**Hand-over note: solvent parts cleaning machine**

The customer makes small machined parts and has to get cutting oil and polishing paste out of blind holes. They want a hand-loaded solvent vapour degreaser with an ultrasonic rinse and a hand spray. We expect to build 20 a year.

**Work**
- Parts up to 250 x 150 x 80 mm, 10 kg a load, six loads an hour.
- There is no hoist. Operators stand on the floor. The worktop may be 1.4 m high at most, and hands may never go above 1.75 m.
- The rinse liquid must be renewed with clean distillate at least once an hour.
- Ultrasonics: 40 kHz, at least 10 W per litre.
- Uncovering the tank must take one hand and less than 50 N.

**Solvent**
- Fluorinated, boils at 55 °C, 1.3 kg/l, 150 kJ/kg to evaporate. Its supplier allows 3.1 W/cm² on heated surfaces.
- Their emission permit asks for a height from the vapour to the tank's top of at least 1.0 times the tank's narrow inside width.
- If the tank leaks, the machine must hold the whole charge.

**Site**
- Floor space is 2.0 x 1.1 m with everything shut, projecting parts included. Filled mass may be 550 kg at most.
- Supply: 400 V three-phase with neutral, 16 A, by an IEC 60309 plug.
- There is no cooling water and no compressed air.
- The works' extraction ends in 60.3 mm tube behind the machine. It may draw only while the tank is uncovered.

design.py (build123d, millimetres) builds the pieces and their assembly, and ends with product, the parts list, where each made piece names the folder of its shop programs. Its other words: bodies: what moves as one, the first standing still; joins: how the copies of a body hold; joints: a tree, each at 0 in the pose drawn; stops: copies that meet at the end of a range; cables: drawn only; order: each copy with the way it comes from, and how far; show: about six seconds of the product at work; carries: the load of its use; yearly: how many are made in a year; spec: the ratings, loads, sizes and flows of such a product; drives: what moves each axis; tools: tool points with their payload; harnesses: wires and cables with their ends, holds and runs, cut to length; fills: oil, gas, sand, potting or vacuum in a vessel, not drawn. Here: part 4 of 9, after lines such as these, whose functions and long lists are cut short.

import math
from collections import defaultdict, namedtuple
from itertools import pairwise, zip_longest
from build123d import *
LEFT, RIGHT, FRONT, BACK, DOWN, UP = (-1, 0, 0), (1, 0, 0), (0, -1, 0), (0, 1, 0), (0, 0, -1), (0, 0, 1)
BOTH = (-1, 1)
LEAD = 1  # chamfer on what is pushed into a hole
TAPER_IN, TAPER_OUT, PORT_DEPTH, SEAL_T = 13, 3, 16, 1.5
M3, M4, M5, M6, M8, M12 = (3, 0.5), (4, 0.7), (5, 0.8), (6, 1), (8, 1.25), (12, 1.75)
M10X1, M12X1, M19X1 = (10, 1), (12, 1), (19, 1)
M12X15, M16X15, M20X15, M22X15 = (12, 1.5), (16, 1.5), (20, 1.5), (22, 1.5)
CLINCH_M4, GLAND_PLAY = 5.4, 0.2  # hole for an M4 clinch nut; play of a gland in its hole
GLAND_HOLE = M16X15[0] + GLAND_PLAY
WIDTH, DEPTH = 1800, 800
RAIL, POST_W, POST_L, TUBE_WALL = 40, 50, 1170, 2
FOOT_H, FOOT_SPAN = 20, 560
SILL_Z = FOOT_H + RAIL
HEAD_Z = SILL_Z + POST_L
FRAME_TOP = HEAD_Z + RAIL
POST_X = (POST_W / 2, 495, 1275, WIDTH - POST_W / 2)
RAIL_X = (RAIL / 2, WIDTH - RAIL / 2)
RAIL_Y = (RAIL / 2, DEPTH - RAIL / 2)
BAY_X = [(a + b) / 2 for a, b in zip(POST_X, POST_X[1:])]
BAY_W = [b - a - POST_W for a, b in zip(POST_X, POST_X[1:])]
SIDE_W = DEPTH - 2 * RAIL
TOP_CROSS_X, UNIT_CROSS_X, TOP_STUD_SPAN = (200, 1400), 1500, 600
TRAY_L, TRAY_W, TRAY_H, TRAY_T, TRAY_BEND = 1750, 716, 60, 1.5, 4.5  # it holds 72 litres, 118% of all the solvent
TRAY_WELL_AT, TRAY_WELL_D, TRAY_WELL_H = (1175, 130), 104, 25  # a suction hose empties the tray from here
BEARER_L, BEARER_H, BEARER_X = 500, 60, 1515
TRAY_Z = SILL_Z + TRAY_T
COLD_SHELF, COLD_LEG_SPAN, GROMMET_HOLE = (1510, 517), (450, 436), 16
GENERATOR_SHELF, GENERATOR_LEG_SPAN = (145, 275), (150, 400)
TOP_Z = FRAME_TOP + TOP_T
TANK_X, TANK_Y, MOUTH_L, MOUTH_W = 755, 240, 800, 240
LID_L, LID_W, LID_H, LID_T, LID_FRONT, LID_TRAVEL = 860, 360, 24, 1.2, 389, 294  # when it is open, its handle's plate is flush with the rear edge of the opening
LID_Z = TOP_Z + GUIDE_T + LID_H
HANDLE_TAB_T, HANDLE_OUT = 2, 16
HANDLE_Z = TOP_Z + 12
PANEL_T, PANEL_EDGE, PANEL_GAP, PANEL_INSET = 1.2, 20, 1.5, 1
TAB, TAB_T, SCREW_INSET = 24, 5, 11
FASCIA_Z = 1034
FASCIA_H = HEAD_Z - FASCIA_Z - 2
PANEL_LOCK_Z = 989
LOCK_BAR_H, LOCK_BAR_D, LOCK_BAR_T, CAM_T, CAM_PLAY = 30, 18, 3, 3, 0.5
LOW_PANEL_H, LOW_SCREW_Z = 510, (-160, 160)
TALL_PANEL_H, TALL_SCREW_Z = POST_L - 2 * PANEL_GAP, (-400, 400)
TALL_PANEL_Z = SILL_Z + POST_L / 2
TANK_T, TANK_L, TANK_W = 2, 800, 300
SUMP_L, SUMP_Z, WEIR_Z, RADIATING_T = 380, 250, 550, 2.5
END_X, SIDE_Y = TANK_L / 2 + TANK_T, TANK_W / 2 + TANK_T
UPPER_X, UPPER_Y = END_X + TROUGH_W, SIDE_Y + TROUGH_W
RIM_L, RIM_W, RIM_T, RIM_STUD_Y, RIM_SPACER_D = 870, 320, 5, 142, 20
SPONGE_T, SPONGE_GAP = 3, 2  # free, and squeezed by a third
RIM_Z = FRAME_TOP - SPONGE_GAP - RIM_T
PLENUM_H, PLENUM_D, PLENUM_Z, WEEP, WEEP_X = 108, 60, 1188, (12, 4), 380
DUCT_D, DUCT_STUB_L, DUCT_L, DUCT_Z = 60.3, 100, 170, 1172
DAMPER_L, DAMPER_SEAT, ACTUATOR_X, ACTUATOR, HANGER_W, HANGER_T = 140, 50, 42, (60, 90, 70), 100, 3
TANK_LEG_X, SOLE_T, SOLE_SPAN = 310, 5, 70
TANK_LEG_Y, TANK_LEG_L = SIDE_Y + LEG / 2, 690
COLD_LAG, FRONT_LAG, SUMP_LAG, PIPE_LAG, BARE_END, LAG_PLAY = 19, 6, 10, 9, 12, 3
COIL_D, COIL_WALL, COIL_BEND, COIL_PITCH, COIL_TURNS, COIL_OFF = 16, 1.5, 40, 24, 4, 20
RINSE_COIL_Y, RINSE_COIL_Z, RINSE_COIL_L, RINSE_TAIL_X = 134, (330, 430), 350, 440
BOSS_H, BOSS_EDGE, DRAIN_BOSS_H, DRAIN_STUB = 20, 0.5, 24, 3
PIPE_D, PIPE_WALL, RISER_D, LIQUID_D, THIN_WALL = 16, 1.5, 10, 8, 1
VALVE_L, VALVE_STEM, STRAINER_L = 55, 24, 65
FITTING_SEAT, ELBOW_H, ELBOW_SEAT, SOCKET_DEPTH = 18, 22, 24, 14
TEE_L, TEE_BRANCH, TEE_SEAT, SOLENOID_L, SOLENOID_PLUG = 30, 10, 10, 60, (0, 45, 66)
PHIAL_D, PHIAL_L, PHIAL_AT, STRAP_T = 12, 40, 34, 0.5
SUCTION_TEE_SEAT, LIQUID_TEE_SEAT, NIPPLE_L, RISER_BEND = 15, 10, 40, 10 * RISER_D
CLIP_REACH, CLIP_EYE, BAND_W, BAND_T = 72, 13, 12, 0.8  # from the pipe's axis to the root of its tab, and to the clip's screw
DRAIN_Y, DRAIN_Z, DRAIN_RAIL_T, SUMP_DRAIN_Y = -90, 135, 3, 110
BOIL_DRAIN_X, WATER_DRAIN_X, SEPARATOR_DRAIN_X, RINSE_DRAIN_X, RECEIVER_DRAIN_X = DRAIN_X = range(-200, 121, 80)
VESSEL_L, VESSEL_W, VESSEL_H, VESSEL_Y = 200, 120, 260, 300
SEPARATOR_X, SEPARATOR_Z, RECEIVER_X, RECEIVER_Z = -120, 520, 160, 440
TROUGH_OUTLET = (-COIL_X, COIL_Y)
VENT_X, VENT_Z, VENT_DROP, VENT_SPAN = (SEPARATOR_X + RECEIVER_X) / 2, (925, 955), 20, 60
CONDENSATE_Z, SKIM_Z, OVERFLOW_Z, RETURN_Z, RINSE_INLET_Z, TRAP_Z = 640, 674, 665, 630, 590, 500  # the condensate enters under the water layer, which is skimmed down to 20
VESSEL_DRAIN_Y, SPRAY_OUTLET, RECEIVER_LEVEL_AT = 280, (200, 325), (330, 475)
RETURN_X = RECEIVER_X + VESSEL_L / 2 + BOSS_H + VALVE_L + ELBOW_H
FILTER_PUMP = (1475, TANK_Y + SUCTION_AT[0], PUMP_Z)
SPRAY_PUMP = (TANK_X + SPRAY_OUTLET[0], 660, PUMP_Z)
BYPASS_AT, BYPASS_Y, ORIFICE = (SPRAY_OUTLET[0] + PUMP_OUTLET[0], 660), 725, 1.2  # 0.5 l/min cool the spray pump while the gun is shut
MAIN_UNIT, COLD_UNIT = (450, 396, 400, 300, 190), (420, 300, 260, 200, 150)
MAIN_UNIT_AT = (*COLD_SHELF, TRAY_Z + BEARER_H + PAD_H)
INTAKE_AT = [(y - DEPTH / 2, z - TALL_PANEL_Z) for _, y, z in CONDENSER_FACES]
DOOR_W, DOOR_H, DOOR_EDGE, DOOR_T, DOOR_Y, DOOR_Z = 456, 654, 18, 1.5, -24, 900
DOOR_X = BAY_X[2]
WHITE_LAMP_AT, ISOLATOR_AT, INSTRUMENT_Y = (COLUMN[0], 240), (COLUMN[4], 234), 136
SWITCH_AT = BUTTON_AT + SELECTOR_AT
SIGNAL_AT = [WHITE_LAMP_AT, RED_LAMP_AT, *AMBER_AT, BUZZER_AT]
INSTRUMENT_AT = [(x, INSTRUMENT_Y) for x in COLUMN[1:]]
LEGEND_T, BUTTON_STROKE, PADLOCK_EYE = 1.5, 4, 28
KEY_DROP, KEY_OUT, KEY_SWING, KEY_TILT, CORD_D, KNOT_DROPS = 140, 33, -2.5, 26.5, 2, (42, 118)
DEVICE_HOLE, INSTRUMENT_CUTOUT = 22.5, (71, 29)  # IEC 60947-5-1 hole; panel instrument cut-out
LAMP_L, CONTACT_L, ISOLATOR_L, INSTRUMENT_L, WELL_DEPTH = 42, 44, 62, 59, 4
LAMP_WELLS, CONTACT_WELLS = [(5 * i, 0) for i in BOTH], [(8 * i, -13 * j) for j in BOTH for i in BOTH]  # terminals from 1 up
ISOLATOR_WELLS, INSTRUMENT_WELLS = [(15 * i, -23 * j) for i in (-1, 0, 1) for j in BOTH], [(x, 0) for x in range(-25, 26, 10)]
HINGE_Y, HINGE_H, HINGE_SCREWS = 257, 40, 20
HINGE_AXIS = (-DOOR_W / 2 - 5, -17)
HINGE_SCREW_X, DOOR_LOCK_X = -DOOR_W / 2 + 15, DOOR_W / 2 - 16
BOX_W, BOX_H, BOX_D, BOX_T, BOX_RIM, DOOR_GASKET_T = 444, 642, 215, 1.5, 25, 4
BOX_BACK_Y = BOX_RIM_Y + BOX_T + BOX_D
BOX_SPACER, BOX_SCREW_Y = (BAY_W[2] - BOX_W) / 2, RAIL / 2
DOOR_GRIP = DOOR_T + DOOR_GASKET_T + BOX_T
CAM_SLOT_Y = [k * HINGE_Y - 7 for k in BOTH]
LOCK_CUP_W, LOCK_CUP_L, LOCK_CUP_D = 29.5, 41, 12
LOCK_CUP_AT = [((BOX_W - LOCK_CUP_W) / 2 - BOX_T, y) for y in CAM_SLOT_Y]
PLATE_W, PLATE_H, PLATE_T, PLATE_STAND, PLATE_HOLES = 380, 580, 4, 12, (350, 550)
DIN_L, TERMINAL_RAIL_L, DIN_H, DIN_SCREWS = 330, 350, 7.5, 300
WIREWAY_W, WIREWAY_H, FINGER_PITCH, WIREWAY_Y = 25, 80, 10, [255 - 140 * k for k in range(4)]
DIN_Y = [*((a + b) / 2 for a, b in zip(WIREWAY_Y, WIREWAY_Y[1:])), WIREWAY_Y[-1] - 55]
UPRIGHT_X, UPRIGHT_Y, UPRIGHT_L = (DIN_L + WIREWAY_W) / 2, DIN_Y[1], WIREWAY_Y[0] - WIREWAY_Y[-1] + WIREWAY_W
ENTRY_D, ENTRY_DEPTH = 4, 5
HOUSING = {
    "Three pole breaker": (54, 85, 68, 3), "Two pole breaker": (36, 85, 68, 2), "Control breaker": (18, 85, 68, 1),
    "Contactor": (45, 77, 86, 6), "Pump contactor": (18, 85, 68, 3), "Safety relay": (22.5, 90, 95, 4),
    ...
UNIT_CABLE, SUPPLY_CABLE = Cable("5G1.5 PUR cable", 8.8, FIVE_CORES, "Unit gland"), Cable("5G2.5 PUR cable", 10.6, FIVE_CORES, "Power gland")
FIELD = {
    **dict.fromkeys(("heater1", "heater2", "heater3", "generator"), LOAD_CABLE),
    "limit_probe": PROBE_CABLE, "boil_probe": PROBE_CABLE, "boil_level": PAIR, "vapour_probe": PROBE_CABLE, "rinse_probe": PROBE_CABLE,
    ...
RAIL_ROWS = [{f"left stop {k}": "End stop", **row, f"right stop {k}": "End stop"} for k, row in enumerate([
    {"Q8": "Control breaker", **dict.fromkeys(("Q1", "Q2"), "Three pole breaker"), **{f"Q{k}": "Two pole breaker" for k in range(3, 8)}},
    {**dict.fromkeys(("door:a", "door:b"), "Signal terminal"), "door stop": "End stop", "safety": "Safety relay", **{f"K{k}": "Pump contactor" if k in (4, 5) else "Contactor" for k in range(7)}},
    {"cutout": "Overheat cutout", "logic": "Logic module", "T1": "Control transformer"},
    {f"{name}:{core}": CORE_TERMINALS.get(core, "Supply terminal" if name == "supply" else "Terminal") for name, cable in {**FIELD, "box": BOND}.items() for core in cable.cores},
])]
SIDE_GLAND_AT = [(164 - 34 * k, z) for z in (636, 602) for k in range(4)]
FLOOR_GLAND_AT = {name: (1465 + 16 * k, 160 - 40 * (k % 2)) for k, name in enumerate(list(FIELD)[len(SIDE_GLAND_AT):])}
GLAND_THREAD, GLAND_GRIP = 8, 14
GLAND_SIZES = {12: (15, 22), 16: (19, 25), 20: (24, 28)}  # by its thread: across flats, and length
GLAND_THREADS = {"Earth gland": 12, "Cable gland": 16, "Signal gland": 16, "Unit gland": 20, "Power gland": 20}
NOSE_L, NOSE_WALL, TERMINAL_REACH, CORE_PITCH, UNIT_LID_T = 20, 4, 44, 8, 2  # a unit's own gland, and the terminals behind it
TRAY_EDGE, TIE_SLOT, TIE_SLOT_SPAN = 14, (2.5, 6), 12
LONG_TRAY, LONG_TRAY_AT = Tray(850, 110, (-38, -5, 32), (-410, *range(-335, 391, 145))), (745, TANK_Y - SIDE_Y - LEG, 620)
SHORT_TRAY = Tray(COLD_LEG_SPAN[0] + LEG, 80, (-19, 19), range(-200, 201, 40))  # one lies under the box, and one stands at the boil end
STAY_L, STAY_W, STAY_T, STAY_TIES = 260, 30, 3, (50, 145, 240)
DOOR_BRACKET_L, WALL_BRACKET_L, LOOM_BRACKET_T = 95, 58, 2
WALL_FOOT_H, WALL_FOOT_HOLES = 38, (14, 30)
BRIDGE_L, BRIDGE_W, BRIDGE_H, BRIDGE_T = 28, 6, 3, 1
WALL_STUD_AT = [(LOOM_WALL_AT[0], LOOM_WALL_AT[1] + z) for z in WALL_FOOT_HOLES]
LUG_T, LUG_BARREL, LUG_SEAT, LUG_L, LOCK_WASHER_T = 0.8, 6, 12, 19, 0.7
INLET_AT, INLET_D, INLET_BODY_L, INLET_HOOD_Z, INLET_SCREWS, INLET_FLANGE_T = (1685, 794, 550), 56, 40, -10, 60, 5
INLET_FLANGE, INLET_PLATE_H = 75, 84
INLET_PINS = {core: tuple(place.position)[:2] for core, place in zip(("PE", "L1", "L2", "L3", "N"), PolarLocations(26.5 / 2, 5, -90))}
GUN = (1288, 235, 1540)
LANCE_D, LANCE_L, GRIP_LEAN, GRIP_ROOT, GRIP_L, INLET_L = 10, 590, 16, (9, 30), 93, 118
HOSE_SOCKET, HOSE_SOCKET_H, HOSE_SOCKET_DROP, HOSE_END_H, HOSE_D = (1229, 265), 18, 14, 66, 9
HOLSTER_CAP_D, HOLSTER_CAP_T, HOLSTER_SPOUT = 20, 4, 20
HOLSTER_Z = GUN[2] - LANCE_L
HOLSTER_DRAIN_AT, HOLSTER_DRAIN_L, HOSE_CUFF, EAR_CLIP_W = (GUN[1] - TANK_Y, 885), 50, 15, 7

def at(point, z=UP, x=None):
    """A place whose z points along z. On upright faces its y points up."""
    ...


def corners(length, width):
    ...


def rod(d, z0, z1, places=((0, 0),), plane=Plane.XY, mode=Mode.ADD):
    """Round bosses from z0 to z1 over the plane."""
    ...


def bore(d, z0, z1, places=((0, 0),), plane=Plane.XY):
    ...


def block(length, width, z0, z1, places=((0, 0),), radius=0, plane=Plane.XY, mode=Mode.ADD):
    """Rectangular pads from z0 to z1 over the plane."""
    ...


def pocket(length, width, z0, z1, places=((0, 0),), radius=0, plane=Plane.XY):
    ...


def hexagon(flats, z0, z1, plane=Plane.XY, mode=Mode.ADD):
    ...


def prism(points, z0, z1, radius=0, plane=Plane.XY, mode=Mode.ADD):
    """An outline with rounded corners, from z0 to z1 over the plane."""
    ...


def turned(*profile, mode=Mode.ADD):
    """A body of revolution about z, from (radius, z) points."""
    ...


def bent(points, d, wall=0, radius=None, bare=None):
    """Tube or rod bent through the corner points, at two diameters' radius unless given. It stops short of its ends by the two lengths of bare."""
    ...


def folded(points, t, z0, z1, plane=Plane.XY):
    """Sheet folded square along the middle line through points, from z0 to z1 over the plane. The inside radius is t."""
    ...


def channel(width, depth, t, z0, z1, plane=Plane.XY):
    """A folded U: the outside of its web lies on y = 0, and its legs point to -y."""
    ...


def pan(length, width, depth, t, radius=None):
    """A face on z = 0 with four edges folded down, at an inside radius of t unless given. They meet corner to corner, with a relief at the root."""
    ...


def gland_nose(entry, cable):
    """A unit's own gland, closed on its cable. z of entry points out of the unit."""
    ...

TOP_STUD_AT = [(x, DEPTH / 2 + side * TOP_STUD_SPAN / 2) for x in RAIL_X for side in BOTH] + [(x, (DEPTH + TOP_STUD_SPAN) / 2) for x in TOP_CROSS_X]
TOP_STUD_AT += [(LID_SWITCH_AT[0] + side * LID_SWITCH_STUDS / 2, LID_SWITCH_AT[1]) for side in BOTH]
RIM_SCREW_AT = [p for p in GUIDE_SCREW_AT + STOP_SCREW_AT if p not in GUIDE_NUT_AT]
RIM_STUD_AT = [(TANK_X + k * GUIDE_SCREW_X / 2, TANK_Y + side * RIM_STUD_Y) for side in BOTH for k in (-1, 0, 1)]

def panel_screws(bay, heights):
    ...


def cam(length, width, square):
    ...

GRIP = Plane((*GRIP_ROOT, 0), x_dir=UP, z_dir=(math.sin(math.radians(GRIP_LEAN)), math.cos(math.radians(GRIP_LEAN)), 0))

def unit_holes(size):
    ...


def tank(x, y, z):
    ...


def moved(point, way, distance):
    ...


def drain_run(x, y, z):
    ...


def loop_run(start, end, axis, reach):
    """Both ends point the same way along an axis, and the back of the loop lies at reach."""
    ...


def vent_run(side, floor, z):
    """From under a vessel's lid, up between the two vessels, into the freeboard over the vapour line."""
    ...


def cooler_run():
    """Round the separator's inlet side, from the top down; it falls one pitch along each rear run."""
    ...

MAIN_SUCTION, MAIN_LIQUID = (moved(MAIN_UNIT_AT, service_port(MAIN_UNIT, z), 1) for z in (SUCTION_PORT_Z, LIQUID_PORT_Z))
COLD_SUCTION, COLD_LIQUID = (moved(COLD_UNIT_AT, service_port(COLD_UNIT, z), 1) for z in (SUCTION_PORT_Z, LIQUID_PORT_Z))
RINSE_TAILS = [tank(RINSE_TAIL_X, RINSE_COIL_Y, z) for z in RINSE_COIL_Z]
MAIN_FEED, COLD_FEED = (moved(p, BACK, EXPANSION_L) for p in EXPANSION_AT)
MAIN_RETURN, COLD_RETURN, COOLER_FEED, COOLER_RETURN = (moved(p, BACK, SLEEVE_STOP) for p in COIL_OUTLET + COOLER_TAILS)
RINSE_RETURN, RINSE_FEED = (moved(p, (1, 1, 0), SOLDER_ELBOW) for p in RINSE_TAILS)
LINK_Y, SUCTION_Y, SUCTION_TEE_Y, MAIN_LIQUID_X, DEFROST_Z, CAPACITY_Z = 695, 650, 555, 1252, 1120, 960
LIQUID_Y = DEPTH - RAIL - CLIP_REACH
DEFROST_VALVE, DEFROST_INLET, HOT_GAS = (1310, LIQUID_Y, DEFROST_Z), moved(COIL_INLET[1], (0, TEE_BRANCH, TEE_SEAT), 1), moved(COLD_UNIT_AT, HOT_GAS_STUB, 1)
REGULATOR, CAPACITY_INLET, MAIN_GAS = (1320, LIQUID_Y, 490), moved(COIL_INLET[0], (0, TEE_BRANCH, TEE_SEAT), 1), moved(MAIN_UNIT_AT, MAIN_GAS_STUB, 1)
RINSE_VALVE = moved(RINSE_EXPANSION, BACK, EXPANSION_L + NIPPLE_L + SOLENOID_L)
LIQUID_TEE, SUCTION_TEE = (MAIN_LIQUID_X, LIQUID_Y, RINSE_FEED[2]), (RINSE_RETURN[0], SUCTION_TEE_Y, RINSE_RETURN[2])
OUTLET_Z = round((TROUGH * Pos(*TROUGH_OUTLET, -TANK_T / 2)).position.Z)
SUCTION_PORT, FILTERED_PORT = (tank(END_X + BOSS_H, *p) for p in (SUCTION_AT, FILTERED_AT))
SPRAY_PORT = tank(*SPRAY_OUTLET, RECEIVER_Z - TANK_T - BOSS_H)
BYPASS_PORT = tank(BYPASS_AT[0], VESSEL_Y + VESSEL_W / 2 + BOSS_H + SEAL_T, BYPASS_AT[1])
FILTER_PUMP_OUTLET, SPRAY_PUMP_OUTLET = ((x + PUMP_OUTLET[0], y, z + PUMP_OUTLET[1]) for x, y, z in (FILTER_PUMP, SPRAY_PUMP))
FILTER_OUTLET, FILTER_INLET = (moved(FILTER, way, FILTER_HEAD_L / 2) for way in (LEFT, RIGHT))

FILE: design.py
HOSE_PORT = (*HOSE_SOCKET, TOP_Z - HOSE_SOCKET_DROP - SEAL_T)
HOSE_END_Z = TOP_Z + HOSE_SOCKET_H + SEAL_T
SUCTION_DROP_X, RISER_Y, RISER_Z, RISER_ARCH_Z = 1320, 495, 380, 420
STANDPIPE_L, OVERFLOW_L, FILTER_RETURN_L = SKIM_Z - SEPARATOR_Z, RECEIVER_X - SEPARATOR_X - VESSEL_L, FILTER_OUTLET[0] - FILTERED_PORT[0] - VALVE_L - 2 * FITTING_SEAT

RUN = {
    "boil drain": drain_run(BOIL_DRAIN_X, SUMP_DRAIN_Y, SUMP_Z - TANK_T),
    "rinse drain": drain_run(RINSE_DRAIN_X, SUMP_DRAIN_Y, SUMP_Z - RADIATING_T),
    "water drain": drain_run(WATER_DRAIN_X, VESSEL_DRAIN_Y, SEPARATOR_Z - TANK_T),
    "separator drain": drain_run(SEPARATOR_DRAIN_X, VESSEL_DRAIN_Y, SEPARATOR_Z - TANK_T),
    "receiver drain": drain_run(RECEIVER_DRAIN_X, VESSEL_DRAIN_Y, RECEIVER_Z - TANK_T),
    "condensate": [tank(*TROUGH_OUTLET, OUTLET_Z), tank(*TROUGH_OUTLET, CONDENSATE_Z), tank(TROUGH_OUTLET[0], VESSEL_Y, CONDENSATE_Z), tank(SEPARATOR_X - VESSEL_L / 2, VESSEL_Y, CONDENSATE_Z)],
    "separator vent": vent_run(-1, SEPARATOR_Z, VENT_Z[0]),
    "receiver vent": vent_run(1, RECEIVER_Z, VENT_Z[1]),
    "trap": loop_run(tank(RETURN_X, VESSEL_Y, RETURN_Z - ELBOW_SEAT), tank(RETURN_X, SIDE_Y + BOSS_H + ELBOW_H, RINSE_INLET_Z - ELBOW_SEAT), 2, TRAP_Z),
    "spray suction": loop_run(moved(SPRAY_PORT, (-ELBOW_SEAT, 0, -ELBOW_H), 1), moved(SPRAY_PUMP, LEFT, FITTING_SEAT), 0, SPRAY_PUMP[0] - 95),
    "bypass": loop_run(moved(SPRAY_PUMP_OUTLET, (0, FITTING_SEAT, ELBOW_H), 1), moved(BYPASS_PORT, BACK, FITTING_SEAT), 1, BYPASS_Y),
    "riser": [moved(SPRAY_PUMP_OUTLET, UP, ELBOW_H + FITTING_SEAT), (*SPRAY_PUMP_OUTLET[:2], RISER_ARCH_Z), (HOSE_SOCKET[0], RISER_Y, RISER_Z), (*HOSE_SOCKET, RISER_Z), moved(HOSE_PORT, DOWN, FITTING_SEAT)],
    "filter suction": loop_run(moved(SUCTION_PORT, RIGHT, VALVE_L + FITTING_SEAT), moved(FILTER_PUMP, LEFT, STRAINER_L + FITTING_SEAT), 0, SUCTION_DROP_X),
    "filter feed": loop_run(moved(FILTER_PUMP_OUTLET, (ELBOW_SEAT, 0, ELBOW_H), 1), moved(FILTER_INLET, RIGHT, FITTING_SEAT), 0, FILTER_PUMP_OUTLET[0] + 95),
    "rinse coil": loop_run(*RINSE_TAILS, 0, RINSE_TAILS[0][0] - RINSE_COIL_L),
    "separator coil": cooler_run(),
    "coil link": loop_run(MAIN_RETURN, COOLER_FEED, 1, LINK_Y),
    "separator suction": [COOLER_RETURN, (COOLER_RETURN[0], LINK_Y, COOLER_RETURN[2]), *((COOLER_RETURN[0], y, SUCTION_TEE[2]) for y in (LINK_Y, SUCTION_TEE_Y)), moved(SUCTION_TEE, LEFT, SUCTION_TEE_SEAT)],
    "rinse suction": [RINSE_RETURN, moved(SUCTION_TEE, FRONT, SUCTION_TEE_SEAT)],
    "main suction": loop_run(moved(SUCTION_TEE, BACK, SUCTION_TEE_SEAT), MAIN_SUCTION, 1, SUCTION_Y),
    "freeboard suction": loop_run(COLD_RETURN, COLD_SUCTION, 1, SUCTION_Y),
    "liquid feed": [MAIN_LIQUID, (MAIN_LIQUID[0], LIQUID_Y, MAIN_LIQUID[2]), (MAIN_LIQUID_X, LIQUID_Y, MAIN_LIQUID[2]), moved(LIQUID_TEE, DOWN, LIQUID_TEE_SEAT)],
    "main liquid": [moved(LIQUID_TEE, UP, LIQUID_TEE_SEAT), (MAIN_LIQUID_X, LIQUID_Y, MAIN_FEED[2]), (MAIN_FEED[0], LIQUID_Y, MAIN_FEED[2]), MAIN_FEED],
    "rinse liquid": [moved(LIQUID_TEE, LEFT, LIQUID_TEE_SEAT), (RINSE_VALVE[0], *LIQUID_TEE[1:]), RINSE_VALVE],
    "regulator": [MAIN_GAS, *((x, y, REGULATOR[2] - NIPPLE_L) for x, y, _ in (MAIN_GAS, REGULATOR)), REGULATOR],
    "capacity": [moved(REGULATOR, UP, SOLENOID_L), (*REGULATOR[:2], CAPACITY_Z), (CAPACITY_INLET[0], LIQUID_Y, CAPACITY_Z), (*CAPACITY_INLET[:2], CAPACITY_Z), CAPACITY_INLET],
    "holster": [(*GUN[:2], HOLSTER_Z - HOLSTER_CAP_T - HOLSTER_SPOUT + HOSE_CUFF), (*GUN[:2], HOLSTER_DRAIN_AT[1]), tank(UPPER_X + HOLSTER_DRAIN_L - HOSE_CUFF, *HOLSTER_DRAIN_AT)],
    "freeboard liquid": [COLD_LIQUID, (COLD_LIQUID[0], LIQUID_Y, COLD_LIQUID[2]), (COLD_LIQUID[0], LIQUID_Y, COLD_FEED[2]), (COLD_FEED[0], LIQUID_Y, COLD_FEED[2]), COLD_FEED],
    "defrost": [DEFROST_INLET, (*DEFROST_INLET[:2], DEFROST_Z), (DEFROST_INLET[0], LIQUID_Y, DEFROST_Z), DEFROST_VALVE],
    "hot gas": [HOT_GAS, (*HOT_GAS[:2], DEFROST_Z), (HOT_GAS[0], LIQUID_Y, DEFROST_Z), moved(DEFROST_VALVE, RIGHT, SOLENOID_L)],
}


def pipe_corners(name):
    return [moved(p, RUN[name][0], -1) for p in RUN[name]]


def pipe(name, d=PIPE_D, wall=PIPE_WALL, radius=None):
    with BuildPart() as tube:
        bent(pipe_corners(name), d, wall, radius)
    return tube.part


def ring_of(outside, inside, height):
    with BuildPart() as ring:
        rod(outside, 0, height)
        bore(inside, 0, height)
    return ring.part


def straight_pipe(length, d=PIPE_D, wall=PIPE_WALL):
    return ring_of(d, d - 2 * wall, length)


def make_boil_drain_pipe():
    return pipe("boil drain")


def make_rinse_drain_pipe():
    return pipe("rinse drain")


def make_separator_drain_pipe():
    return pipe("separator drain")


def make_receiver_drain_pipe():
    return pipe("receiver drain")


def make_condensate_pipe():
    return pipe("condensate")


def make_separator_vent():
    return pipe("separator vent", LIQUID_D, THIN_WALL)


def make_receiver_vent():
    return pipe("receiver vent", LIQUID_D, THIN_WALL)


def make_overflow_pipe():
    return straight_pipe(OVERFLOW_L)


def make_return_trap():
    return pipe("trap")


def make_spray_suction_pipe():
    return pipe("spray suction")


def make_spray_riser():
    """A hose, which is coupled after the worktop is on."""
    return pipe("riser", RISER_D, PIPE_WALL, RISER_BEND)


def make_bypass_pipe():
    return pipe("bypass", RISER_D, THIN_WALL)


def make_filter_suction_pipe():
    return pipe("filter suction")


def make_filter_feed_pipe():
    return pipe("filter feed")


def make_filter_return_pipe():
    return straight_pipe(FILTER_RETURN_L)


def make_coil_link_line():
    return pipe("coil link", COIL_D, THIN_WALL)


def make_main_suction_line():
    return pipe("main suction", COIL_D, THIN_WALL)


def make_freeboard_suction_line():
    return pipe("freeboard suction", COIL_D, THIN_WALL)


def make_main_liquid_line():
    return pipe("main liquid", LIQUID_D, THIN_WALL)


def make_freeboard_liquid_line():
    return pipe("freeboard liquid", LIQUID_D, THIN_WALL)


def make_defrost_line():
    return pipe("defrost", LIQUID_D, THIN_WALL)


def make_hot_gas_line():
    return pipe("hot gas", LIQUID_D, THIN_WALL)


RINSE_SUCTION_L = math.dist(*RUN["rinse suction"])
PHIAL_BARE = PHIAL_AT + PHIAL_L


def make_separator_suction_line():
    return pipe("separator suction", COIL_D, THIN_WALL)


def make_rinse_suction_line():
    return straight_pipe(RINSE_SUCTION_L, COIL_D, THIN_WALL)


def make_rinse_suction_lagging():
    return ring_of(COIL_D + 2 * PIPE_LAG, COIL_D, RINSE_SUCTION_L - PHIAL_BARE - BARE_END)


def make_coil_nipple():
    return straight_pipe(NIPPLE_L, COIL_D, THIN_WALL)


def make_valve_nipple():
    return straight_pipe(NIPPLE_L, LIQUID_D, THIN_WALL)


def make_liquid_feed_line():
    return pipe("liquid feed", LIQUID_D, THIN_WALL)


def make_rinse_liquid_line():
    return pipe("rinse liquid", LIQUID_D, THIN_WALL)


def make_regulator_line():
    return pipe("regulator", LIQUID_D, THIN_WALL)


def make_capacity_line():
    return pipe("capacity", LIQUID_D, THIN_WALL)


# ---- Electrical box

def make_box_shell():
    half, side = BOX_H / 2 - BOX_T, Plane.YZ.shift_origin((0, -BOX_BACK_Y, -DOOR_Z))
    with BuildPart() as shell:
        channel(BOX_W, BOX_D, BOX_T, -half, half)
        bore(6.6, -BOX_W, BOX_W, [(BOX_SCREW_Y, DOOR_Z + k * HINGE_Y) for k in BOTH], side)
        bore(GLAND_HOLE, -BOX_W, 0, SIDE_GLAND_AT, side)
        bore(8.7, 0, BOX_T, corners(*PLATE_HOLES), Plane.XZ)  # for M6 clinch standoffs
        bore(M4[0], -BOX_W, 0, WALL_STUD_AT, side)  # for M4 clinch studs
    return shell.part


def make_box_roof():
    with BuildPart() as plate:
        block(BOX_W, BOX_D, 0, BOX_T, [(0, -BOX_D / 2)])
    return plate.part


def make_box_floor():
    with BuildPart() as plate:
        block(BOX_W, BOX_D, 0, BOX_T, [(0, -BOX_D / 2)])
        for name, (x, y) in FLOOR_GLAND_AT.items():
            bore(GLAND_THREADS[FIELD[name].gland] + GLAND_PLAY, 0, BOX_T, [(x - DOOR_X, y - BOX_BACK_Y)])
    return plate.part


def make_box_rim():
    with BuildPart() as ring:
        block(BOX_W, BOX_H, -BOX_T, 0)
        pocket(BOX_W - 2 * BOX_RIM, BOX_H - 2 * BOX_RIM, -BOX_T, 0, radius=3)
        block(LOCK_CUP_W, LOCK_CUP_L + 4 * BOX_T, -BOX_T, 0, LOCK_CUP_AT, BOX_T)
        pocket(14, 32, -BOX_T, 0, [(DOOR_LOCK_X, y) for y in CAM_SLOT_Y], 3)  # the open cams pass here
    return ring.part


def make_lock_cup():
    """It shuts a cam's slot, which lies outside the gasket, off from the inside of the box."""
    with BuildPart() as cup:
        channel(LOCK_CUP_W, LOCK_CUP_D, BOX_T, -LOCK_CUP_L / 2, LOCK_CUP_L / 2, Plane.XZ)
    return cup.part


def make_lock_cup_end():
    with BuildPart() as end:
        block(LOCK_CUP_W, LOCK_CUP_D, 0, BOX_T, [(0, -LOCK_CUP_D / 2)])
    return end.part


def make_door_gasket():
    """It is drawn as the shut door squeezes it, from 6."""
    width, height = BOX_W - 2 * BOX_RIM, BOX_H - 2 * BOX_RIM
    with BuildPart() as gasket:
        block(width + 14, height + 14, -DOOR_GASKET_T, 0, radius=10)
        pocket(width, height, -DOOR_GASKET_T, 0, radius=3)
    return gasket.part


RAIL_SCREW_AT = [*((side * DIN_SCREWS / 2, y) for y in DIN_Y + WIREWAY_Y for side in BOTH), *((x, UPRIGHT_Y + y) for x, y in corners(2 * UPRIGHT_X, DIN_SCREWS))]


def make_mounting_plate():
    with BuildPart() as plate:
        block(PLATE_W, PLATE_H, -PLATE_T, 0, radius=3)
        bore(7, -PLATE_T, 0, corners(*PLATE_HOLES))
        bore(M4[0], -PLATE_T, 0, RAIL_SCREW_AT)
    return plate.part


def make_din_rail(length):
    """EN 60715, 35 x 7.5."""
    with BuildPart() as rail:
        block(length, 27, 0, DIN_H)
        block(length, 35, DIN_H - 1, DIN_H)
        pocket(length, 25, 1, DIN_H)
        bore(4.5, 0, 1, [(side * DIN_SCREWS / 2, 0) for side in BOTH])
    return rail.part


def wireway_section(half, length):
    """An extrusion along x, from one half of its section: points by their distance from the side and from the top."""
    points = [(WIREWAY_W / 2 - inset, WIREWAY_H - drop) for inset, drop in half]
    prism([*points, *((-y, z) for y, z in reversed(points))], -length / 2, length / 2, plane=Plane.YZ)


def make_wireway(length, junctions=()):
    """Its fingers are broken out where other wireways meet it."""
    slots = int(length / 2 / FINGER_PITCH) - 1
    with BuildPart() as duct:
        wireway_section([(0, WIREWAY_H), (0, 7), (1.5, 5.5), (1.5, 3), (1, 3), (1, 2), (1.6, 1), (2.7, 1), (2.7, 6), (1.5, 7.5), (1.5, WIREWAY_H - 1)], length)
        pocket(6, WIREWAY_W, 12, WIREWAY_H, [(FINGER_PITCH * k, 0) for k in range(-slots, slots + 1)])
        if junctions:
            pocket(WIREWAY_W, WIREWAY_W, 1, WIREWAY_H, [(y - UPRIGHT_Y, -WIREWAY_W / 2) for y in junctions])
        bore(4.5, 0, 1, [(side * DIN_SCREWS / 2, 0) for side in BOTH])
    return duct.part


def make_wireway_cover(length):
    """Its barbs reach 0.5 under the beads of the fingers."""
    with BuildPart() as cover:
        wireway_section([(0.95, 1), (0.95, 3.05), (1.5, 3.05), (0.8, 5), (0, 5), (0, 0)], length)
    return cover.part


def terminal_places(name):
    """Along the rail and over the plate, where the wires enter a device."""
    width, _, depth, ways = HOUSING[name]
    return [((k + 0.5) * width / ways - width / 2, DIN_H + 0.4 * depth) for k in range(ways)]


def make_rail_device(name, toggle=False):
    """A housing that clips on the rail; each terminal has a mouth for its wire and a well for its screw."""
    width, height, depth, ways = HOUSING[name]
    shoulder = DIN_H + 0.65 * depth
    with BuildPart() as device:
        block(width, height, 3, shoulder)
        block(width, height / 2, shoulder, DIN_H + depth)
        pocket(width, 35, DIN_H - 1, DIN_H)
        pocket(width, 31, 0, DIN_H)
        for side in BOTH if ways else ():
            bore(min(7, 0.6 * width / ways), shoulder - 6, shoulder, [(x, side * 0.38 * height) for x, _ in terminal_places(name)])
            bore(min(ENTRY_D, 0.7 * width), side * (height / 2 - ENTRY_DEPTH), side * height / 2, terminal_places(name), Plane.XZ)
        if toggle:
            block(width - 6, 8, DIN_H + depth, DIN_H + depth + 9, [(0, 6)])
    return device.part


# ---- Trays, ties, earth lugs and the supply's inlet

def tie_slots(places):
    """A tie passes through two slots, and round what lies along y between them."""
    return [(x + side * TIE_SLOT_SPAN / 2, y) for x, y in places for side in BOTH]


def cable_tray(size):
    with BuildPart() as tray:
        channel(size.width, TRAY_EDGE, TRAY_T, -size.length / 2, size.length / 2)
        pocket(*TIE_SLOT, 0, TRAY_T, tie_slots((x, z) for x in size.lanes for z in size.ties), plane=Plane.XZ)
    return tray.part


def make_long_cable_tray():
    return cable_tray(LONG_TRAY)


def make_short_cable_tray():
    return cable_tray(SHORT_TRAY)


def make_cable_stay():
    """It is welded on by its root, and carries one cable along y."""
    with BuildPart() as stay:
        block(STAY_W, STAY_L, 0, STAY_T, [(0, STAY_L / 2)], 5)
        pocket(*TIE_SLOT, 0, STAY_T, tie_slots((0, y) for y in STAY_TIES))
    return stay.part


def make_door_loom_bracket():
    """It is welded on by its edge at x = 0, and holds the loom, which runs along y, clear of the box's rim."""
    with BuildPart() as bracket:
        block(DOOR_BRACKET_L, STAY_W, 0, LOOM_BRACKET_T, [(DOOR_BRACKET_L / 2, 0)])
        fillet(bracket.edges().filter_by(Axis.Z).group_by(Axis.X)[-1], 5)
        pocket(*TIE_SLOT, 0, LOOM_BRACKET_T, tie_slots([(DOOR_BRACKET_L - STAY_W / 2, 0)]))
    return bracket.part


def make_wall_loom_bracket():
    """It stands in the mounting plate's way, and so is screwed to the box's wall once that is in."""
    t = LOOM_BRACKET_T
    with BuildPart() as bracket:
        folded([(t / 2, WALL_FOOT_H), (t / 2, t / 2), (WALL_BRACKET_L, t / 2)], t, -STAY_W / 2, STAY_W / 2, Plane.XZ)
        fillet(bracket.edges().filter_by(Axis.Z).group_by(Axis.X)[-1] + bracket.edges().filter_by(Axis.X).group_by(Axis.Z)[-1], 5)
        bore(4.5, 0, t, [(0, z) for z in WALL_FOOT_HOLES], Plane.YZ)
        pocket(*TIE_SLOT, 0, t, tie_slots([(WALL_BRACKET_L - STAY_W / 2, 0)]))
    return bracket.part


def make_tie_bridge():
    """It is welded on before painting or passivating; a bundle lies along it."""
    with BuildPart() as bridge:
        block(BRIDGE_L, BRIDGE_W, 0, BRIDGE_T)
        block(TIE_SLOT[1] + 3, BRIDGE_W, 0, BRIDGE_H)
        pocket(TIE_SLOT[1] + 1, BRIDGE_W, 0, BRIDGE_H - BRIDGE_T)
    return bridge.part


def make_ring_lug():
    barrel = [(0, LUG_BARREL / 2)]
    with BuildPart() as lug:
        rod(12, 0, LUG_T)
        block(LUG_SEAT, 4, 0, LUG_T, [(LUG_SEAT / 2, 0)])
        rod(LUG_BARREL - 0.4, LUG_SEAT - 2, LUG_L, barrel, Plane.YZ)
        bore(4, LUG_SEAT, LUG_L, barrel, Plane.YZ)
        bore(6.4, 0, LUG_T)
    return lug.part


def make_toothed_washer():
    """DIN 6797 A for M6, pressed flat."""
    with BuildPart() as washer:
        with BuildSketch():
            Circle(5.5)
            Circle(3.2, mode=Mode.SUBTRACT)
            with PolarLocations(5.5, 8):
                Rectangle(2.4, 1.8, mode=Mode.SUBTRACT)
        extrude(amount=LOCK_WASHER_T)
    return washer.part


def make_inlet_plate():
    post, edge = INLET_AT[0] + POST_W - WIDTH, INLET_PLATE_H / 2
    with BuildPart() as plate:
        block(edge - post, 2 * edge, -TAB_T, 0, [((edge + post) / 2, 0)])
        bore(INLET_D + 1, -TAB_T, 0)
        bore(M5[0], -TAB_T, 0, corners(INLET_SCREWS, INLET_SCREWS))
    return plate.part


INLET_ENTRY = at((0, 0, -INLET_BODY_L), DOWN)


def make_supply_inlet():
    """IEC 60309, 16 A, 3P+N+E: pins of 5 and an earth pin of 7 on a circle of 26.5, in a shroud of 56. Each has its screw terminal behind it."""
    earth, *live = INLET_PINS.values()
    terminals = TERMINAL_REACH - INLET_BODY_L
    with BuildPart() as inlet:
        rod(INLET_D, INLET_HOOD_Z, 54)
        block(INLET_FLANGE, INLET_FLANGE, 0, INLET_FLANGE_T, radius=6)
        bore(5.5, 0, INLET_FLANGE_T, corners(INLET_SCREWS, INLET_SCREWS))
        bore(INLET_D - 5, 17, 54)
        rod(7, 17, 53, [earth])
        rod(5, 17, 52, live)
        bore(INLET_D - 12, INLET_HOOD_Z, terminals)
        bore(ENTRY_D, terminals, terminals + ENTRY_DEPTH, INLET_PINS.values())
    return inlet.part


def make_inlet_hood():
    with BuildPart() as hood:
        turned((0, -INLET_BODY_L), (20, -INLET_BODY_L), (INLET_D / 2, 8 - INLET_BODY_L), (INLET_D / 2, INLET_HOOD_Z), (0, INLET_HOOD_Z))
        bore(INLET_D - 12, NOSE_WALL - INLET_BODY_L, INLET_HOOD_Z)
        gland_nose(INLET_ENTRY, SUPPLY_CABLE)
    return hood.part

# ---- Control door: its face lies on z = 0

def make_control_door():
    with BuildPart() as door:
        pan(DOOR_W, DOOR_H, DOOR_EDGE, DOOR_T)
        devices = [*SWITCH_AT, *SIGNAL_AT, ISOLATOR_AT]
        bore(DEVICE_HOLE, -DOOR_T, 0, devices)
        pocket(3.2, 4, -DOOR_T, 0, [(x, y + 24.1 - DEVICE_HOLE / 2 - 2) for x, y in devices])  # keying notches
        pocket(*INSTRUMENT_CUTOUT, -DOOR_T, 0, INSTRUMENT_AT)
        bore(12.3, -DOOR_T, 0, [(DOOR_LOCK_X, k * HINGE_Y) for k in BOTH])
        bore(4.5, -DOOR_T, 0, HINGE_SCREW_AT)
    return door.part


HINGE_SCREW_AT = [(HINGE_SCREW_X, k * HINGE_Y + side * HINGE_SCREWS / 2) for k in BOTH for side in BOTH]


def make_hinge_frame_leaf():
    """It is clamped between the post and the box."""
    with BuildPart() as leaf:
        rod(9, -HINGE_H / 2, HINGE_H / 2)
        prism([(0, 2), (11, 2), (11, 42), (8, 42), (8, 6.5), (0, 6.5)], -HINGE_H / 2, HINGE_H / 2)
        pocket(11, 20, -10.1, 10.1)
        bore(5, -HINGE_H / 2, HINGE_H / 2)
        bore(6.6, 0, 11, [(BOX_SCREW_Y - DOOR_Y + HINGE_AXIS[1], 0)], Plane.YZ)
    return leaf.part


def make_hinge_door_leaf():
    face = HINGE_AXIS[1]
    with BuildPart() as leaf:
        prism([(2, -5), (2, face - 6), (30, face - 6), (31, face - 5), (31, face), (5, face), (5, -5)], -HINGE_H / 2, HINGE_H / 2)
        prism([(0, 0), (2, -8), (5, -8), (4.5, 0)], -10, 10)
        rod(9, -10, 10)
        bore(5.1, -10, 10)
        bore(M4[0], -face, 5.2 - face, [(HINGE_SCREW_X - HINGE_AXIS[0], side * HINGE_SCREWS / 2) for side in BOTH], Plane.XZ)
    return leaf.part


def make_hinge_pin():
    with BuildPart() as pin:
        rod(5, -HINGE_H / 2, HINGE_H / 2)
        rod(8, HINGE_H / 2, HINGE_H / 2 + 1.5)
    return pin.part


def make_door_lock():
    with BuildPart() as housing:
        block(24, 42, 0, 3, [(4, 0)], 2)
        rod(M12X1[0], 0.6 - DOOR_GRIP, 0)
        bore(8.1, -DOOR_GRIP, 3)
    return housing.part


def make_door_lock_insert():
    with BuildPart() as insert:
        turned((0, 8), (2.5, 8), (2.5, 5), (6, 5), (6, 3), (4, 3), (4, 0.5 - DOOR_GRIP), (5.5, 0.5 - DOOR_GRIP), (5.5, -DOOR_GRIP), (0, -DOOR_GRIP))
        block(10, 2, 5, 8)  # double bit
        block(6, 6, 0.2 - DOOR_GRIP - CAM_T, -DOOR_GRIP)
        bore(M4[0], -DOOR_GRIP - CAM_T, 0)
    return insert.part


def make_door_cam():
    return cam(18, 12, 6)


def keyed_eye():
    """The eye that a device passes through, and the lug that sits in the door's notch"""
    block(3, 2, 0.2 - DOOR_T, 0, [(0, DEVICE_HOLE / 2 + 0.4)])
    bore(DEVICE_HOLE, -DOOR_T, LEGEND_T)


def make_legend_holder():
    with BuildPart() as holder:
        block(30, 45, 0, LEGEND_T, [(0, 7.5)], 2)
        block(27, 12, LEGEND_T, LEGEND_T + 1, [(0, 22.5)], 1)
        keyed_eye()
    return holder.part


def make_wide_legend_holder():
    with BuildPart() as holder:
        rod(30, 0, LEGEND_T)
        block(52, 18, 0, LEGEND_T, [(0, 21)], 2)
        keyed_eye()
    return holder.part


def make_label_plate():
    with BuildPart() as plate:
        block(52, 18, 0, LEGEND_T, radius=2)
    return plate.part


def terminal_wells(length, places):
    bore(ENTRY_D, -length, WELL_DEPTH - length, places)


def make_pilot_lamp():
    with BuildPart() as lamp:
        turned((0, -LAMP_L), (11, -LAMP_L), (11, 0), (14.5, 0), (14.5, 4), (13.5, 4), (13, 14), (0, 14))
        fillet(lamp.edges().sort_by(Axis.Z)[-1], 4)
        terminal_wells(LAMP_L, LAMP_WELLS)
    return lamp.part


def make_buzzer():
    with BuildPart() as buzzer:
        turned((0, -LAMP_L), (11, -LAMP_L), (11, 0), (14, 0), (13, 4), (0, 4))
        terminal_wells(LAMP_L, LAMP_WELLS)
        bore(3, 2, 4)
    return buzzer.part


def make_switch_bezel():
    with BuildPart() as bezel:
        turned((5.05, -20), (11, -20), (11, 0), (14.5, 0), (14.5, 8), (13, 11), (11.6, 11), (11.6, 3), (5.05, 3))
    return bezel.part


def make_button_cap():
    with BuildPart() as cap:
        turned((0, -15), (5, -15), (5, 3 + BUTTON_STROKE), (11.5, 3 + BUTTON_STROKE), (11.5, 13), (10, 14), (0, 14))
    return cap.part


def make_selector_knob():
    with BuildPart() as knob:
        turned((0, -15), (5, -15), (5, 3), (11.5, 3), (11.5, 13), (0, 13))
        block(7, 23, 13, 24, radius=3)
    return knob.part


def make_device_nut():
    with BuildPart() as ring:
        hexagon(27, -7, 0)
        bore(M22X15[0], -7, 0)
    return ring.part


def make_contact_block():
    with BuildPart() as contacts:
        block(30, 40, -CONTACT_L, 0, radius=3)
        bore(M22X15[0], -20, 0)
        terminal_wells(CONTACT_L, CONTACT_WELLS)
    return contacts.part


def make_isolator_plate():
    with BuildPart() as plate:
        block(66, 66, 0, 5, radius=4)
        chamfer(plate.edges().group_by(Axis.Z)[-1], 1)
        rod(M22X15[0], -16, 0)
        bore(10.1, -16, 5)
    return plate.part


def make_isolator_knob():
    with BuildPart() as knob:
        turned((0, -18), (5, -18), (5, 5), (28, 5), (27, 19), (24, 22), (0, 22))
        block(50, 14, 19, 35, radius=6)
        fillet(knob.edges().group_by(Axis.Z)[-1], 3)
        bore(7, -10, 10, [(0, PADLOCK_EYE)], Plane.XZ)  # padlock eye
    return knob.part


def make_isolator_contacts():
    with BuildPart() as contacts:
        block(52, 66, -ISOLATOR_L, 0, radius=3)
        bore(M22X15[0], -20, 0)
        terminal_wells(ISOLATOR_L, ISOLATOR_WELLS)
    return contacts.part


def make_instrument():
    with BuildPart() as instrument:
        block(73.6, 32, 0, 4, radius=1.5)
        pocket(44, 20, 3.5, 4, [(-10, 0)], 1)  # display
        block(INSTRUMENT_CUTOUT[0] - 0.4, INSTRUMENT_CUTOUT[1] - 0.4, -INSTRUMENT_L, 0)
        terminal_wells(INSTRUMENT_L, INSTRUMENT_WELLS)
    return instrument.part


def make_instrument_keys():
    with BuildPart() as keys:
        block(16, 20, 0, 0.4, radius=1)
        block(6.5, 7.5, 0.4, 1.4, corners(8, 11), 1)
    return keys.part


def make_instrument_clip():
    with BuildPart() as clip:
        block(73.4, 38, -12, 0)
        pocket(INSTRUMENT_CUTOUT[0] - 0.4, INSTRUMENT_CUTOUT[1] - 0.4, -12, 0)
    return clip.part


def make_cabinet_key():
    """The double-bit key of the door, which hangs on a cord by its eye."""
    with BuildPart() as key:
        prism([(-7, 7), (-20, -14), (-20, -22), (20, -22), (20, -14), (7, 7)], -1.5, 1.5, 3)
        rod(10, 18, 58, plane=Plane.XZ)
        bore(5, 48, 58, plane=Plane.XZ)
        bore(5, -2, 2)
    return key.part


def make_key_cord():
    """It is knotted through the eyes of the isolator's knob and of the key, and hangs along -y."""
    with BuildPart() as cord:
        rod(CORD_D, *KNOT_DROPS, plane=Plane.XZ)
        for bight, drop in zip((8, 1 - KEY_DROP), KNOT_DROPS):
            with Locations((0, -drop, 0)):
                Sphere(2 * CORD_D)
            bent([(0, -drop, -CORD_D), (0, bight, -3.2), (0, bight, 3.2), (0, -drop, CORD_D)], CORD_D, radius=0.6 * CORD_D)
    return cord.part


# ---- Standard parts

def make_button_screw(d, length):
    """ISO 7380."""
    head = {3: 5.7, 4: 7.6, 5: 9.5, 6: 10.5}[d] / 2
    with BuildPart() as screw:
        turned((0, -length), (d / 2, -length), (d / 2, 0), (head, 0), (head, 0.08 * d), (0.85 * head, 0.28 * d), (0.42 * head, 0.55 * d), (0, 0.55 * d))
        hexagon({3: 2, 4: 2.5, 5: 3, 6: 4}[d], 0.15 * d, d, mode=Mode.SUBTRACT)
    return screw.part


def make_cap_screw(d, length):
    """ISO 4762."""
    with BuildPart() as screw:
        rod(d, -length, 0)
        rod(1.5 * d + 1, 0, d)
        hexagon({5: 4, 6: 5, 10: 8}[d], d / 2, d, mode=Mode.SUBTRACT)
    return screw.part


def make_guide_screw():
    """ISO 10642 M5 x 16."""
    with BuildPart() as screw:
        turned((0, -16), (2.5, -16), (2.5, -3.1), (5.6, 0), (0, 0))
        hexagon(3, -2, 0, mode=Mode.SUBTRACT)
    return screw.part


def make_hex_screw(d, length):
    """ISO 4017."""
    flats, head = {5: (8, 3.5), 6: (10, 4)}[d]
    with BuildPart() as screw:
        rod(d, -length, 0)
        hexagon(flats, 0, head)
    return screw.part


def make_nut(d, flats, height, insert=0):
    with BuildPart() as nut:
        hexagon(flats, 0, height)
        if insert:
            turned((0, height), (0.47 * flats, height), (0.4 * flats, height + insert), (0, height + insert))
        bore(d, 0, height + insert)
    return nut.part


def make_clinch_nut(d, shank, body, height):
    with BuildPart() as nut:
        turned((d / 2, -0.9), (shank / 2, -0.9), (shank / 2, 0), (body / 2, 0), (body / 2, height), (d / 2, height))
    return nut.part


def make_stud(d, length, collar=1.5):
    with BuildPart() as stud:
        rod(d, 0, length)
        rod(d + collar, 0, 1)
    return stud.part


def make_cable_gland(cable):
    """It is drawn with its seal closed on the cable."""
    d = GLAND_THREADS[cable.gland]
    flats, length = GLAND_SIZES[d]
    neck, cap = d / 2 - 0.4, 0.56 * flats
    with BuildPart() as gland:
        turned((0, -GLAND_THREAD), (d / 2 - LEAD, -GLAND_THREAD), (d / 2, LEAD - GLAND_THREAD), (d / 2, 0), (neck, 5.5), (cap, 5.5), (cap, length - 6), (neck, length), (0, length))
        hexagon(flats, 0, 3.5)
        bore(cable.d, -GLAND_THREAD, length)
    return gland.part


# ---- Where the copies stand

def each(places, part):
    return [place * part for place in places]


def on(face, points, z=0):
    return [face * Pos(x, y, z) for x, y in points]


def raised(places, z):
    return [place * Pos(0, 0, z) for place in places]


def behind(places, z):
    """The same places, z further in and facing the other way."""
    return [place * Pos(0, 0, -z) * Rot(180, 0, 0) for place in places]


def start(name):
    return Pos(RUN[name][0])


def clip_seat(point, reach, face, d=LIQUID_D):
    """The tapped hole of a tab that reaches out to a pipe, with the pipe over its face."""
    return at(moved(moved(point, reach, -CLIP_EYE), face, -d / 2 - BAND_T), face, reach)


def seats(copy, face, along, points):
    """Tie bridges in a row: the copy that they are welded to, and their places."""
    return [(copy, at(point, face, along)) for point in points]


def door_seats(along, points):
    return [("Control door-1", DOOR * at((*point, -DOOR_T), DOWN, along)) for point in points]


def bridge_places(rows):
    return [place for row in rows.values() for _, place in row]


def glands(cable):
    return [place for name, place in GLANDS.items() if FIELD[name].gland == cable.gland]


def gland_nuts(thread):
    return behind([place for name, place in GLANDS.items() if GLAND_THREADS[FIELD[name].gland] == thread], BOX_T)


def row_width(row):
    return sum(HOUSING[name][0] for name in row.values())


def rail_seats():
    """Each device's piece, rail and x: a row stands close together on the middle of its rail."""
    for k, row in enumerate(RAIL_ROWS):
        x = -row_width(row) / 2
        for tag, name in row.items():
            yield tag, (name, k, x + HOUSING[name][0] / 2)
            x += HOUSING[name][0]


def on_rails(piece):
    return on(PLATE, [(x, DIN_Y[k]) for name, k, x in RAIL_SEATS.values() if name == piece])


LOW_RAIL_Z, HIGH_RAIL_Z = SILL_Z - RAIL / 2, HEAD_Z + RAIL / 2
BASE_CROSS_X = (GENERATOR_SHELF[0] + GENERATOR_LEG_SPAN[0] / 2, TANK_X - TANK_LEG_X, TANK_X + TANK_LEG_X, COLD_SHELF[0] - COLD_LEG_SPAN[0] / 2, UNIT_CROSS_X)
CROSS_RAILS = [at((x, DEPTH / 2, LOW_RAIL_Z), UP, BACK) for x in BASE_CROSS_X] + [at((x, DEPTH / 2, HIGH_RAIL_Z), UP, BACK) for x in TOP_CROSS_X]
POSTS = [at((x, RAIL_Y[0], SILL_Z)) for x in POST_X[:2]] + [at((x, RAIL_Y[1], SILL_Z), UP, LEFT) for x in POST_X]
FEET = [Pos(x, DEPTH / 2 + side * FOOT_SPAN / 2, 0) for x in RAIL_X for side in BOTH]
SHELF_LEGS = on(Pos(*COLD_SHELF, TRAY_Z), corners(*COLD_LEG_SPAN)) + on(Pos(*GENERATOR_SHELF, TRAY_Z), corners(*GENERATOR_LEG_SPAN))
TRAY_WELL = Pos(*TRAY_WELL_AT, SILL_Z - TRAY_WELL_H)
BEARERS = [Pos(BEARER_X, MAIN_UNIT_AT[1] + y, TRAY_Z + BEARER_H / 2) for _, y in unit_holes(MAIN_UNIT)[::2]]

# Each screwed panel: its place, its bay's width, the heights of its screws, and the posts to its left and right as seen from outside
FASCIA_MIDDLE, REAR_Y = FASCIA_Z + 1 + FASCIA_H / 2, DEPTH - PANEL_INSET
PANELS = {
    "Left fascia": (at((BAY_X[0], PANEL_INSET, FASCIA_MIDDLE), FRONT), BAY_W[0], [0], ("Post-1", "Post-2")),
    "Middle fascia": (at((BAY_X[1], PANEL_INSET, FASCIA_MIDDLE), FRONT), BAY_W[1], [0], ("Post-2", "Hinge post-1")),
    "Pump panel": (at((BAY_X[2], PANEL_INSET, SILL_Z + PANEL_GAP + LOW_PANEL_H / 2), FRONT), BAY_W[2], LOW_SCREW_Z, ("Hinge post-1", "Lock post-1")),
    "Left side panel": (at((PANEL_INSET, DEPTH / 2, TALL_PANEL_Z), LEFT), SIDE_W, TALL_SCREW_Z, ("Post-3", "Post-1")),
    "Right side panel": (at((WIDTH - PANEL_INSET, DEPTH / 2, TALL_PANEL_Z), RIGHT), SIDE_W, TALL_SCREW_Z, ("Lock post-1", "Post-6")),
    "Left rear panel": (at((BAY_X[0], REAR_Y, TALL_PANEL_Z), BACK), BAY_W[0], TALL_SCREW_Z, ("Post-4", "Post-3")),
    "Middle rear panel": (at((BAY_X[1], REAR_Y, TALL_PANEL_Z), BACK), BAY_W[1], TALL_SCREW_Z, ("Post-5", "Post-4")),
    "Right rear panel": (at((BAY_X[2], REAR_Y, TALL_PANEL_Z), BACK), BAY_W[2], TALL_SCREW_Z, ("Post-6", "Post-5")),
}
PANEL_SCREWS = [face * Pos(x, z) * Rot(0, 0, 180 * (x < 0)) for face, bay, heights, _ in PANELS.values() for x, z in panel_screws(bay, heights)]
TAB_POSTS = [post_copy for _, _, heights, posts in PANELS.values() for post_copy in posts for _ in heights]
AIR_DUCTS = [place * Rot(0, 0, angle) for place in on(PANELS["Right side panel"][0], INTAKE_AT, -PANEL_T) for angle in (0, 180)]
PANEL_LOCKS = [at((x, PANEL_INSET, PANEL_LOCK_Z), FRONT) for x in BAY_X[:2]]
WING_ANGLES = (230, 50)

TOP_STUDS, RIM_STUDS = ([at((*p, FRAME_TOP), DOWN) for p in points] for points in (TOP_STUD_AT, RIM_STUD_AT))
TOP_WASHERS = raised(TOP_STUDS, TUBE_WALL) + raised(RIM_STUDS, SPONGE_GAP + RIM_T)
RIM_SPACERS = [Pos(*p, RIM_Z + RIM_T) for p in RIM_SCREW_AT + RIM_STUD_AT]
LID = Pos(TANK_X, LID_FRONT + LID_W / 2, LID_Z)
HANDLE = Pos(TANK_X, LID_FRONT - HANDLE_OUT, HANDLE_Z)
GUN_PLACE = at(GUN, FRONT)
GUN_INLET = GUN_PLACE * Location(GRIP.offset(GRIP_L))

TANK_LEGS = on(Pos(tank(0, 0, TRAY_Z)), corners(2 * TANK_LEG_X, 2 * TANK_LEG_Y))
DUCT_JOINT = at(tank(0, MOUTH_W / 2 + TANK_T + PLENUM_D + DUCT_STUB_L, DUCT_Z), BACK)
DAMPER = at(tuple((DUCT_JOINT * Pos(0, 0, DAMPER_L / 2)).position), BACK, RIGHT)
